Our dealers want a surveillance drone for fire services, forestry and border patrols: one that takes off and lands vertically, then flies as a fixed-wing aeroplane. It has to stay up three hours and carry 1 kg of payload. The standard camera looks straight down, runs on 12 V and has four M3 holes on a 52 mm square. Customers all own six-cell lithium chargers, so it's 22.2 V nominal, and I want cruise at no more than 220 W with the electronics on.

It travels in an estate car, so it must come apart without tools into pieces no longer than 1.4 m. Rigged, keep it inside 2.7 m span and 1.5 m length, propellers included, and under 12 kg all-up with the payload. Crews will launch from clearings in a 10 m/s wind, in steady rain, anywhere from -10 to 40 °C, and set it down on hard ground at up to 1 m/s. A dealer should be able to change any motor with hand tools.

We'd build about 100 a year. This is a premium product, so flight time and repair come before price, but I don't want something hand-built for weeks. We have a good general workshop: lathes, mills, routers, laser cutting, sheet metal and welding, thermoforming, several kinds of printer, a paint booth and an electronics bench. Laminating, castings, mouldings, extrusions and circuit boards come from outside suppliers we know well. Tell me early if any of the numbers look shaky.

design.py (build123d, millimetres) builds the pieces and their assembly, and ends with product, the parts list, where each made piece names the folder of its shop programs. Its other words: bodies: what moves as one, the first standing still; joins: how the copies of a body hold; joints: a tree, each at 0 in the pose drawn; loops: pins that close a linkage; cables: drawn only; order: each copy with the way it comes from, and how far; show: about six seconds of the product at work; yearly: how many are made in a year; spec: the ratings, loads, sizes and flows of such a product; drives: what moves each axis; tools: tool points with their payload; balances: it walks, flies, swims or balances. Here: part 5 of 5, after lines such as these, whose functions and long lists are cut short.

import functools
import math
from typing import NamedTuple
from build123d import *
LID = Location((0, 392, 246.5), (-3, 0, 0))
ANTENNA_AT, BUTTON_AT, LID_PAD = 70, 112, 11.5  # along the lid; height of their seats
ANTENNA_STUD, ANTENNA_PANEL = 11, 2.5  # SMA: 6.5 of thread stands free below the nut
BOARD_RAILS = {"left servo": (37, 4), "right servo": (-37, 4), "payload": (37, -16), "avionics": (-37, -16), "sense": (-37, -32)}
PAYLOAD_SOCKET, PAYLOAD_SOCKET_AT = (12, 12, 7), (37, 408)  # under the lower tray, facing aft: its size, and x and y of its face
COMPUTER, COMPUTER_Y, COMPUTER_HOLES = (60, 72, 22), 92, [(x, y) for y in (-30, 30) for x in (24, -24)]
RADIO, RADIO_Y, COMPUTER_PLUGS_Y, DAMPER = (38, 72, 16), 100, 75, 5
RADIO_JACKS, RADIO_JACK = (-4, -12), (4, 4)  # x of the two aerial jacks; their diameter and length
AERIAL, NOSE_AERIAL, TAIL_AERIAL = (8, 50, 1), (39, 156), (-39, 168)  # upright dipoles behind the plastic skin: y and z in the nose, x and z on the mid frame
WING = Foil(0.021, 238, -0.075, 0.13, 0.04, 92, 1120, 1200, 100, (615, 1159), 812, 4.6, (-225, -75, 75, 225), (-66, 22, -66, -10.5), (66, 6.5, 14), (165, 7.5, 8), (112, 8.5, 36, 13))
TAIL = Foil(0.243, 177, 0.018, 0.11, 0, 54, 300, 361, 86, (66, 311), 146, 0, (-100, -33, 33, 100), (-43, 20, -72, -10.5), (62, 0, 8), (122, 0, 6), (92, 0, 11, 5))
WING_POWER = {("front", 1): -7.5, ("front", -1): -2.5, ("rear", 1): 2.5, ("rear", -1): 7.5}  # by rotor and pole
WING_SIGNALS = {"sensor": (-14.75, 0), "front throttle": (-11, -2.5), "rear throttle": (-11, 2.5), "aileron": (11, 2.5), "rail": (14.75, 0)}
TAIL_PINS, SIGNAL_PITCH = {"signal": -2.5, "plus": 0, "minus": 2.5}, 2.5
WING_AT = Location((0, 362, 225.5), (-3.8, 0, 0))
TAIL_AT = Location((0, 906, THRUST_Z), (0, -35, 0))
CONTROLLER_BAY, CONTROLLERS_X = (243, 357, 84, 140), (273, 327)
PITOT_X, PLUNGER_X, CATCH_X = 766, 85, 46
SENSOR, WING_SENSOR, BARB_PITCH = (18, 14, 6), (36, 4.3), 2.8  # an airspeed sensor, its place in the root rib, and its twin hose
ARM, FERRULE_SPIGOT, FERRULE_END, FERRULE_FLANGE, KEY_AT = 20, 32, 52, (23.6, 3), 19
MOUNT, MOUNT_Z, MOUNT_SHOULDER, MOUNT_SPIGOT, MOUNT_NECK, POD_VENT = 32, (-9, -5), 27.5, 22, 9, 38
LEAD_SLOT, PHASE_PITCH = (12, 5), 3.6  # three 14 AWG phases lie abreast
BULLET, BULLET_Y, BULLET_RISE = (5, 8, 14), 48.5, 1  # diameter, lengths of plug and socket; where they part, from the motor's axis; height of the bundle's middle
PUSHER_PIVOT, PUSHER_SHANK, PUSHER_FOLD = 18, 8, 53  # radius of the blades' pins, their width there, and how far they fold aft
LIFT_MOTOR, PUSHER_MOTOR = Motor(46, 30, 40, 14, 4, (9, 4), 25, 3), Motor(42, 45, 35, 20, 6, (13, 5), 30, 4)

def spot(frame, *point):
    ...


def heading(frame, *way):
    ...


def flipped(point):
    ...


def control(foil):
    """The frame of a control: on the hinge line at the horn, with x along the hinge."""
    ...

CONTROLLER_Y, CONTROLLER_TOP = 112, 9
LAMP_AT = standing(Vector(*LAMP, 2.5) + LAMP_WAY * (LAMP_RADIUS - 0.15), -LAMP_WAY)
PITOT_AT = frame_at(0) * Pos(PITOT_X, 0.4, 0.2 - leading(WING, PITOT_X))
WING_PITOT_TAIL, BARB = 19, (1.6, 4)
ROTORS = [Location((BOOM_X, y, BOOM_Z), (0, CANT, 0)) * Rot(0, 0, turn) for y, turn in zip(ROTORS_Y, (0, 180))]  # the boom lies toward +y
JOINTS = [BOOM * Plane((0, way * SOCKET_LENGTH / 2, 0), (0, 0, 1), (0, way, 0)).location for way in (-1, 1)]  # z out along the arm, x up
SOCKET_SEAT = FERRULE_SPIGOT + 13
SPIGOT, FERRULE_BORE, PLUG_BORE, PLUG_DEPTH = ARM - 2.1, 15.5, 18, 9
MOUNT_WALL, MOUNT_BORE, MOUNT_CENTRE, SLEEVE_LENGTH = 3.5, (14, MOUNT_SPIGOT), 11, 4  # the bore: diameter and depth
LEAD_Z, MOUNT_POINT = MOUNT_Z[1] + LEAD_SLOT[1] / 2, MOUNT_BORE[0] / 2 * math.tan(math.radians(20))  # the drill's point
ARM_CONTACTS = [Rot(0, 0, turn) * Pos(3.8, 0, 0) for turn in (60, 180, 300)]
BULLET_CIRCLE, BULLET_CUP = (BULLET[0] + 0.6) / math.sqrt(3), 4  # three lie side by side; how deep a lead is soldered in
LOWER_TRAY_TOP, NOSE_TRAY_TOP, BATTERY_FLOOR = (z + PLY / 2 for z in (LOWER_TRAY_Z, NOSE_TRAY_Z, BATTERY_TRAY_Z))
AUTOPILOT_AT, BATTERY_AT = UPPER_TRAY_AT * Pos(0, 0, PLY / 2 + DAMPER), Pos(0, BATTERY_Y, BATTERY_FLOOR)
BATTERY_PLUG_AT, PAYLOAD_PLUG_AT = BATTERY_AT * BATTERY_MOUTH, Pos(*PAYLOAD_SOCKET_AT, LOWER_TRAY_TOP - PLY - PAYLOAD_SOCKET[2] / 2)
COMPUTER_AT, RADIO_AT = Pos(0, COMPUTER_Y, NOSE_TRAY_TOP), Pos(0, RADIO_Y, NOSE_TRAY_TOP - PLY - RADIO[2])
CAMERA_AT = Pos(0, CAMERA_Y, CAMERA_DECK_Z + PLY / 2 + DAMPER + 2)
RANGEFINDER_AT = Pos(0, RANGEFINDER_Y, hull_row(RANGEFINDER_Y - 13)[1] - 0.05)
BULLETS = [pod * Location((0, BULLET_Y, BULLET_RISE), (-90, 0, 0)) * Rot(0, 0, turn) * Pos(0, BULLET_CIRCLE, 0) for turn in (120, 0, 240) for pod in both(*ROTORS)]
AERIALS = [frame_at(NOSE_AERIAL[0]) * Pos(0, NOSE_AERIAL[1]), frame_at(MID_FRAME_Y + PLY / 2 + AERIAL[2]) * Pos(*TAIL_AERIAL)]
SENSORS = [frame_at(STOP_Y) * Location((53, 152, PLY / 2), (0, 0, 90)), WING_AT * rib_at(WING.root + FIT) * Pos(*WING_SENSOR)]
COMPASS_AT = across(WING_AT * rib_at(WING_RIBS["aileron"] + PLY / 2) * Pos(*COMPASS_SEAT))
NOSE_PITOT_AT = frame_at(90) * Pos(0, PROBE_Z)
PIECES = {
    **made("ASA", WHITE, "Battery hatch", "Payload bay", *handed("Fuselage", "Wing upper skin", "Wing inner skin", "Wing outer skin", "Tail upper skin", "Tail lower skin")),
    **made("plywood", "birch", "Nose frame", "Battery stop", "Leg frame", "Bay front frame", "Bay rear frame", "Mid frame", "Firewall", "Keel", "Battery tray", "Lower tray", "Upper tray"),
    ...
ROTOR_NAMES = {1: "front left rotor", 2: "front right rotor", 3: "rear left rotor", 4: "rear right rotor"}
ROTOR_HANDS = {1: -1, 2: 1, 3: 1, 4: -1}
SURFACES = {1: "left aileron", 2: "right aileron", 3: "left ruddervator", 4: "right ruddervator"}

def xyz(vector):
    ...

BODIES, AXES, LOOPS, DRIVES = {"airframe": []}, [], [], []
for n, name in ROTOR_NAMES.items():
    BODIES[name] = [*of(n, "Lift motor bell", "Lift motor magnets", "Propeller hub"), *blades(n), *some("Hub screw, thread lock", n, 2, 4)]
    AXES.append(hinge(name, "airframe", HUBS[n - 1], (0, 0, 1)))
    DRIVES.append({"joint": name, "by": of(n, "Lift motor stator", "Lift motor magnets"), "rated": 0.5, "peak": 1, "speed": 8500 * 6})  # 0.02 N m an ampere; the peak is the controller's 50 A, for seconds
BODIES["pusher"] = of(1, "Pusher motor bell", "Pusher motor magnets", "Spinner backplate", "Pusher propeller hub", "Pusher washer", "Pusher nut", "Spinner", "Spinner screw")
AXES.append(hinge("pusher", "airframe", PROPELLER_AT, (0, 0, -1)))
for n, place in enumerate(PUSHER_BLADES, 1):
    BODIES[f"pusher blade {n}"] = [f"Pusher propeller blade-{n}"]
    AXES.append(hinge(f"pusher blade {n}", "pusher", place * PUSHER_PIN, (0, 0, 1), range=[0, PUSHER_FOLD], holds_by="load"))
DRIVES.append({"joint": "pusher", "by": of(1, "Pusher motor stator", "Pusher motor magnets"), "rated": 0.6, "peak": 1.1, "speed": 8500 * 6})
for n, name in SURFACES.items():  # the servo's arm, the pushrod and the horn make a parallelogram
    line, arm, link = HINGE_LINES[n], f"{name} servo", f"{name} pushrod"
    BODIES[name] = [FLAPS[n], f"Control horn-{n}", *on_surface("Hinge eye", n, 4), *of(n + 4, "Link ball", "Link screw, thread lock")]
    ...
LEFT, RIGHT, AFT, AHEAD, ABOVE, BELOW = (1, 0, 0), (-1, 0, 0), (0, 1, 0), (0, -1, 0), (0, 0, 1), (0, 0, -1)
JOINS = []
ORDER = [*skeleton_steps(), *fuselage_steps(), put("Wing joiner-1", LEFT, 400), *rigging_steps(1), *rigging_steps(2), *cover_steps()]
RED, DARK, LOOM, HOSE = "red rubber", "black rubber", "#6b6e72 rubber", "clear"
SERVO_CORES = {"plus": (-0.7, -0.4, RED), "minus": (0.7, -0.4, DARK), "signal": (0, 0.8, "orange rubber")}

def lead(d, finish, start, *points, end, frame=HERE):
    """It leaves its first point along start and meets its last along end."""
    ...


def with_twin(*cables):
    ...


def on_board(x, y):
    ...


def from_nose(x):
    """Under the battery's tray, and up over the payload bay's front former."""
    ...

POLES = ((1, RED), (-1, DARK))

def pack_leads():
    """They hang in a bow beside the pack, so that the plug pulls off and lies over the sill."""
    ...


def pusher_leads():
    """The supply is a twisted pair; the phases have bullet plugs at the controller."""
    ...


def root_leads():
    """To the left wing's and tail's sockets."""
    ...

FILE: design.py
def nose_leads():
    face, payload, socket = AUTOPILOT_AT.position.Y - 47, on_board(*BOARD_RAILS["payload"]), spot(PAYLOAD_PLUG_AT, 0, -PAYLOAD_SOCKET[1], 0)
    from_computer = lambda x, dy, to: [(x, COMPUTER_PLUGS_Y + dy, NOSE_TRAY_TOP), (x, 85 + dy, 131 + dy / 2), (x * 0.6, 109, 125), *from_nose(to)]
    up = lambda x: [(x, 434, 153), (x, 450, 163)]
    cables = [
        lead(2.5, LOOM, BELOW, *from_computer(-27, -2, -8), *up(-17), (-19, 444, 184), (-14, 410, 196), (20, 386, 194), payload + (-2, 0, 12), payload, end=BELOW),
        lead(2, LOOM, BELOW, *from_computer(-23, 2, -3), *up(-12), (-12, 445, 192), (-9, face, 204), end=AFT),
        lead(3, LOOM, BELOW, *from_computer(25, 0, 2)[:-1], (22, 379, 150), socket, end=AFT),
        lead(3, LOOM, AFT, spot(PAYLOAD_PLUG_AT, 0, 8, 0), (46, 432, 146), (52, 418, 134), (25, 402, 132), (-15, 402, 134), (-30, 420, 141), (-18, 436, 146), spot(CAMERA_AT, -12, -32, 24), end=AFT),
        lead(2, LOOM, AFT, (27.5, COMPUTER_Y + COMPUTER[1] / 2, 160), (27.5, 134, 151), (27, 127, 140), spot(RADIO_AT, RADIO[0] / 2, 16, 8), end=RIGHT),
        lead(2, LOOM, BELOW, spot(SENSORS[0], -SENSOR[0] / 2, 0, 3), (44, 130, 131), (28, 126, 125), (12, 127, 120), *from_nose(7), (0, 434, 153), (0, 450, 163), (0, 447, 192), (0, face, 204), end=AFT),
    ]
    for side in (1, -1):
        x = side * BARB_PITCH / 2
        cables.append(lead(2.5, HOSE, AHEAD, spot(SENSORS[0], x, 0, SENSOR[2] + BARB[1]), (49, 110, 148 + x), (36, 104 - x, 134), (20, 110 - x, 121), (8, 110 - x, 117.5), (1 + x, 103, 113.5), spot(NOSE_PITOT_AT, x, 0, -3 - BARB[1]), end=AHEAD))
    return cables


def aerial_leads():
    """Coax; each plugs in at the radio's front, and follows the nose tray out."""
    nose, tail = (spot(RADIO_AT, x, -RADIO[1] / 2 - RADIO_JACK[1], RADIO[2] / 2) for x in RADIO_JACKS)
    x, z = TAIL_AERIAL
    return [
        lead(1.4, DARK, AHEAD, nose, (-11, 52.5, 139.5), (-20, 57, 140), (-31, 69, 141), (-35, 92, 143), (-36, 111, 143), (-43.5, 119, 143), (-51, 111, 143), (-45, 84, 143), (-35, 64, 141), (-23, 52.5, 139.8), (-16, 46, 143), (-12, 45, 151), (-6, 46, 156), AERIALS[0].position, end=AHEAD),
        lead(2.5, DARK, AHEAD, tail, (-20.5, 51.5, 136.5), (-29, 60, 136.5), (-33, 84, 135), (-26, 110, 127), *from_nose(-12.5), (-22, 420, 152), (-21, 438, 151.5), (-20, 448.6, 161.5), (-24, 459, 171), (-26, 500, z), (-24, 583, z), (x + 18, 760, z), (x + 18, 796, z), (x + 9, 805, z), (x, 796, z),
             spot(AERIALS[1], 0, 0, 0), end=AHEAD),
    ]


def fuselage_cables():
    face, lid_down = AUTOPILOT_AT.position.Y - 47, heading(LID, 0, 0, -1)
    return [
        *pack_leads(), *pusher_leads(), *with_twin(*root_leads()), *nose_leads(), *aerial_leads(),
        *[lead(2.5, LOOM, ABOVE, on_board(*BOARD_RAILS[name]), on_board(*BOARD_RAILS[name]) + (8, 10, rise), (x, 415, 207), (x, 440, 207), (x, face, 207), end=AFT) for name, x, rise in (("avionics", -16, 26), ("sense", -5, 32))],
        lead(2, LOOM, AFT, (-4, face + 94, 202), (-4, 600, 198), (-8, 790, 166), (-11, 915, 154), (-10, 966, 146), spot(RANGEFINDER_AT, -7, 0, 12), end=BELOW),
        # a loop in each, so that the avionics hatch lifts 100 with them plugged
        lead(2, DARK, lid_down, spot(LID, 0, ANTENNA_AT, LID_PAD - ANTENNA_STUD), (-5, 458, 233), (-19, 470, 230), (0, 486, 228), (19, 470, 226), (0, 450, 224), (-14, 466, 223), (-3, 476, 220), (0, 476, 213), end=BELOW),
        lead(1.5, LOOM, lid_down, spot(LID, 0, BUTTON_AT, LID_PAD - 17), (1, 508.5, 230), (10, 530, 229.5), (20, 548, 226), (0, 566, 224), (-20, 550, 222), (-8, 535, 221), (0, 543, 213), end=BELOW),
    ]


def wing_cables():
    """In the frame of the left wing."""
    root, (inner, outer), servo = WING.root + PLUG_DEPTH, CONTROLLERS_X, control(WING)
    in_boom = lambda n, *point: spot(WING_AT.inverse() * JOINTS[n], *point)
    contact = lambda y, z=0: (root, WING.plug[0] + y, WING.plug[1] + z)
    run = lambda dy: [(190, 123 + dy, 12), (243, 122 + dy, 13.8), (357, 122 + dy, 13.8), (400, 120 + dy, 12), (500, 108 + dy, 8), (611, 102 + dy, 7), spot(servo, -85, dy - 38, 0), spot(servo, -66, dy - 38, 0)]
    wire = functools.partial(lead, frame=WING_AT)
    lamp_way, sensor, compass = heading(LAMP_AT, 0, 0, 1), WING_AT.inverse() * SENSORS[1], WING_AT.inverse() * COMPASS_AT
    phases = []
    for k in (1, 0, -1):
        dy, ends = k * PHASE_PITCH, lambda n, pole: [spot(WING_AT.inverse() * JOINTS[n] * ARM_CONTACTS[pole], 0, 0, z) for z in (-70, -SOCKET_SEAT)]
        front, rear = CONTROLLER_Y + dy, 102 + dy
        phases.append(wire(3.5, DARK, LEFT, (outer + 23, front, 5), (366, front, 5.3), (376.5, front - 4, 0.3), (379.5, front - 14, -8 - dy / 2), in_boom(0, -dy, 0, -100), *ends(0, k), end=heading(WING_AT.inverse(), *AHEAD)))
        phases.append(wire(3.5, DARK, (1, -0.3, 0.7), (inner + 14, rear + 6, CONTROLLER_TOP), (outer - 14, rear, 14.3), (348, rear, 14.3), (361, rear, 14.3), (378.5 - dy, 116, 8), (379.8 - dy, 134, -3), *ends(1, k + 1), end=heading(WING_AT.inverse(), *AFT)))
    hoses = [wire(2.5, HOSE, LEFT, spot(sensor, x, 0, SENSOR[2] + BARB[1]), (230, 38 + x, 5), (379, 42 + x, 5), (500, 42 + x, 4), (611, 43 + x, 4), (735, 49 + x, 3.6), (PITOT_X - 10, 53.5 + x, 2), spot(PITOT_AT, x, 0, -WING_PITOT_TAIL - 3 - BARB[1]), end=AHEAD) for x in (BARB_PITCH / 2, -BARB_PITCH / 2)]
    over_the_spar = [contact(*WING_SIGNALS["sensor"]), (116, 88, 17), (124, 66, 19.2)]
    (rail, _), (_, row) = WING_SIGNALS["rail"], WING_SIGNALS["aileron"]
    servo_pins = {"plus": (rail - SIGNAL_PITCH / 2, -row), "minus": (rail - SIGNAL_PITCH / 2, row), "signal": WING_SIGNALS["aileron"]}
    to_the_side = {1: [(140, 104, 6.5)], -1: [(122, 109.5, 4.5), (148, 114, 1.2), (176, 123.5, 2.2)]}  # the front rotor's black lead passes under the rear rotor's pair
    return [
        *with_twin(
            *[wire(3.5, colour, LEFT, contact(WING_POWER["rear", way]), (200, CONTROLLER_Y - 4 * way, 5.5), (inner - 23, CONTROLLER_Y - 4 * way, 5), end=LEFT) for way, colour in POLES],
            *[wire(3.5, colour, LEFT, contact(WING_POWER["front", way]), *to_the_side[way], (200, CONTROLLER_Y - 15 * way, 5), (243, CONTROLLER_Y - 16 * way, 5), (295, CONTROLLER_Y - 17 * way, 5), (outer - 8, CONTROLLER_Y - 12 * way, 5), end=(1, 0.6 * way, 0))
              for way, colour in POLES],
            *[wire(1.2, LOOM, LEFT, contact(*WING_SIGNALS[f"{rotor} throttle"]), (135, 98.5 + 2 * dy, 11 + dy), (200, 99 + dy, 12), (243, 99 + dy, 14.3), (x - 26, y, 14), (x - 12, to, CONTROLLER_TOP), end=(1, 0, -1))
              for rotor, x, dy, y, to in (("rear", inner + 4, 1, 102, 108), ("front", outer, -1, 114, 116))],
            *phases,
            *[wire(1.2, colour, LEFT, contact(*servo_pins[core]), *[Vector(p) + (0, 0, dz) for p in run(dy - 1)], spot(servo, -39.5, dy - 39, dz), end=LEFT) for core, (dy, dz, colour) in SERVO_CORES.items()],
            wire(1.5, LOOM, LEFT, contact(rail + SIGNAL_PITCH / 2), *run(1.2), spot(servo, -42, -37, 7), spot(servo, -8, -37, 7), spot(servo, 22, -38, 0), (925, 92, 6), (1020, 78, 5.5), (1115, 72, 4.5), spot(LAMP_AT, 0, 0, -15) + (0, 0, 1), spot(LAMP_AT, 0, 0, -4), end=lamp_way)),
        wire(1.5, LOOM, LEFT, *over_the_spar, (116, 48, 13), spot(sensor, 6, 4, SENSOR[2]), end=RIGHT),
        wire(2, LOOM, RIGHT, *[flipped(p) for p in (*over_the_spar, (150, 44, 12), (230, 38, 5), (379, 42, 5), (500, 42, 4))], compass.position, end=RIGHT),
        *hoses,
    ]


LEAD_COIL, LEAD_COIL_TURN = (5.8, 33, 12, 15), 1  # radius, pitch, sixths of a turn, and the run at each end; its hand


def arm_cables(n):
    """The motor's three leads end in bullet plugs; behind these the arm's leads lie in an open twist, which gives 35 mm when they are drawn out."""
    (radius, pitch, sixths, run), along = LEAD_COIL, heading(JOINTS[n], 0, 0, 1)
    cables = []
    for k, bullet in zip((-1, 0, 1), BULLETS[2 * n :: 4]):
        abreast = [spot(ROTORS[n], k * PHASE_PITCH, y, LEAD_Z) for y in (LIFT_MOTOR.circle / 2 + 5, MOUNT_SHOULDER - MOUNT_WALL + SLEEVE_LENGTH)]
        cables.append(lead(3.5, DARK, -along, *abreast, *[spot(bullet, 0, 0, z - BULLET[1]) for z in (0, BULLET_CUP)], end=-along))
        start = spot(JOINTS[n].inverse() * bullet, 0, 0, BULLET[2])
        first = round(math.degrees(math.atan2(start.Y, start.X - BULLET_RISE)) / 60)
        at = lambda step, r, z: spot(Rot(0, 0, 60 * (first + LEAD_COIL_TURN * step)), r, 0, z)
        coil = [at(step + 1, radius, start.Z - run - step * pitch / 6) for step in range(sixths + 1)]
        ends = [at(sixths + 2, ARM_CONTACTS[0].position.length, z) for z in (coil[-1].Z - run, PLUG_DEPTH - FERRULE_SPIGOT)]
        cables.append(lead(3.5, DARK, BELOW, start + (0, 0, BULLET_CUP), start, *coil, *ends, end=BELOW, frame=JOINTS[n]))
    return cables


TAIL_CABLES = [lead(1.2, colour, LEFT, (TAIL.root + PLUG_DEPTH, TAIL.plug[0] + TAIL_PINS[core], 0), *[spot(control(TAIL), x, dy - 38, dz) for x in (-50, -39.5)], end=LEFT, frame=TAIL_AT) for core, (dy, dz, colour) in SERVO_CORES.items()]

# Rails
#   pack, 22.2 V, 932 Wh: with the full payload 93 A in the hover and 135 A in the transition; 10 A in cruise; 200 A for seconds at the autopilot's limit, which lifts 1.7 times the weight (1.5 at 19.2 V)
#   fuse in the pack, anti-spark plug (the isolator), 8 AWG pair, the power board. Three hours of cruise and three minutes of hover leave 18% of the charge
#   the board's shunt and its amplifier (250 A at 3.3 V) give the autopilot the pack's current: it holds the five drives to that limit, and counts the charge for the landing's reserve
#   left servo and right servo, 7.4 V, 5 A each; avionics, 5.2 V, 3 A; payload, 12 V, 3 A: a fuse and a step-down converter each on the power board
# Loads
#   lift motors (23 A in the hover, 50 A peak): a 50 A controller each, on its own 14 AWG pair from the board and its own throttle lead, through the wing's plug; three 14 AWG phases through the arm's plug and the bullet plugs
#   pusher (55 A peak): its 80 A controller, on a twisted 12 AWG pair from the board, with an XT60 at the controller; three 12 AWG phases and the Hall index's lead through the firewall
#   no motor has a brake: the controllers brake electrically. The pusher's blades fold when it stops; spread, they reach below the tail leg, so the autopilot starts it only when the rangefinder reads 2 m
#   servos with their encoders (2 A each at stall), position lamps: the rail of their own side, and signals from the autopilot, through the wing's and the tail's plugs
#   autopilot: avionics rail and the sense lead for the pack's voltage and current; it feeds the antenna, the compass in the right wing, both airspeed sensors and the rangefinder
#   image computer: payload rail and a serial lead to the autopilot; it feeds the radio, and the camera through the payload plug
#   radio: one aerial ahead of the pack and one behind it, each on its own coax, so that one always sees the ground station
#   arming button: the autopilot's safety input, which cuts all five controllers' signals, as the ground station's kill switch does
CABLES = [*fuselage_cables(), *wing_cables(), *with_twin(*arm_cables(0), *arm_cables(1), *TAIL_CABLES)]


def spin(turns):
    return {name: 360 * turns * ROTOR_HANDS[n] for n, name in ROTOR_NAMES.items()}


def fold(angle):
    return {f"pusher blade {n}": angle for n in (1, 2)}


def steer(roll, pitch):
    return dict(zip(SURFACES.values(), (roll, -roll, pitch, pitch)))

product = {
    "name": "240 VTOL fixed-wing surveillance drone",
    "yearly": 100,
    "pieces": PIECES,
    "bodies": BODIES,
    "joins": JOINS,
    "joints": AXES,
    "loops": LOOPS,
    "drives": DRIVES,
    "tools": [{"on": "Camera-1", "at": xyz(CAMERA_AT.position), "payload_kg": 1}],
    "balances": True,
    "cables": CABLES,
    "order": ORDER,
    "show": [
        {"move": {**spin(3), **steer(20, 25), **fold(PUSHER_FOLD)}, "light": True, "seconds": 1.5, "steady": True},  # lift-off
        {"move": {**spin(7), "pusher": 1080, **steer(-20, -25), **fold(0)}, "seconds": 2, "steady": True},  # transition
        {"move": {"pusher": 2520, **steer(20, 25)}, "seconds": 1.5, "steady": True},  # cruise, with the rotors stopped
        {"move": {"pusher": 3600, **steer(0, 0)}, "seconds": 1, "steady": True},
    ],
    "spec": {"size": [2400, 1155, None], "grams": 9000, "volts": 22.2, "watts": 220, "run_hours": 3, "use": "outdoor"},
}
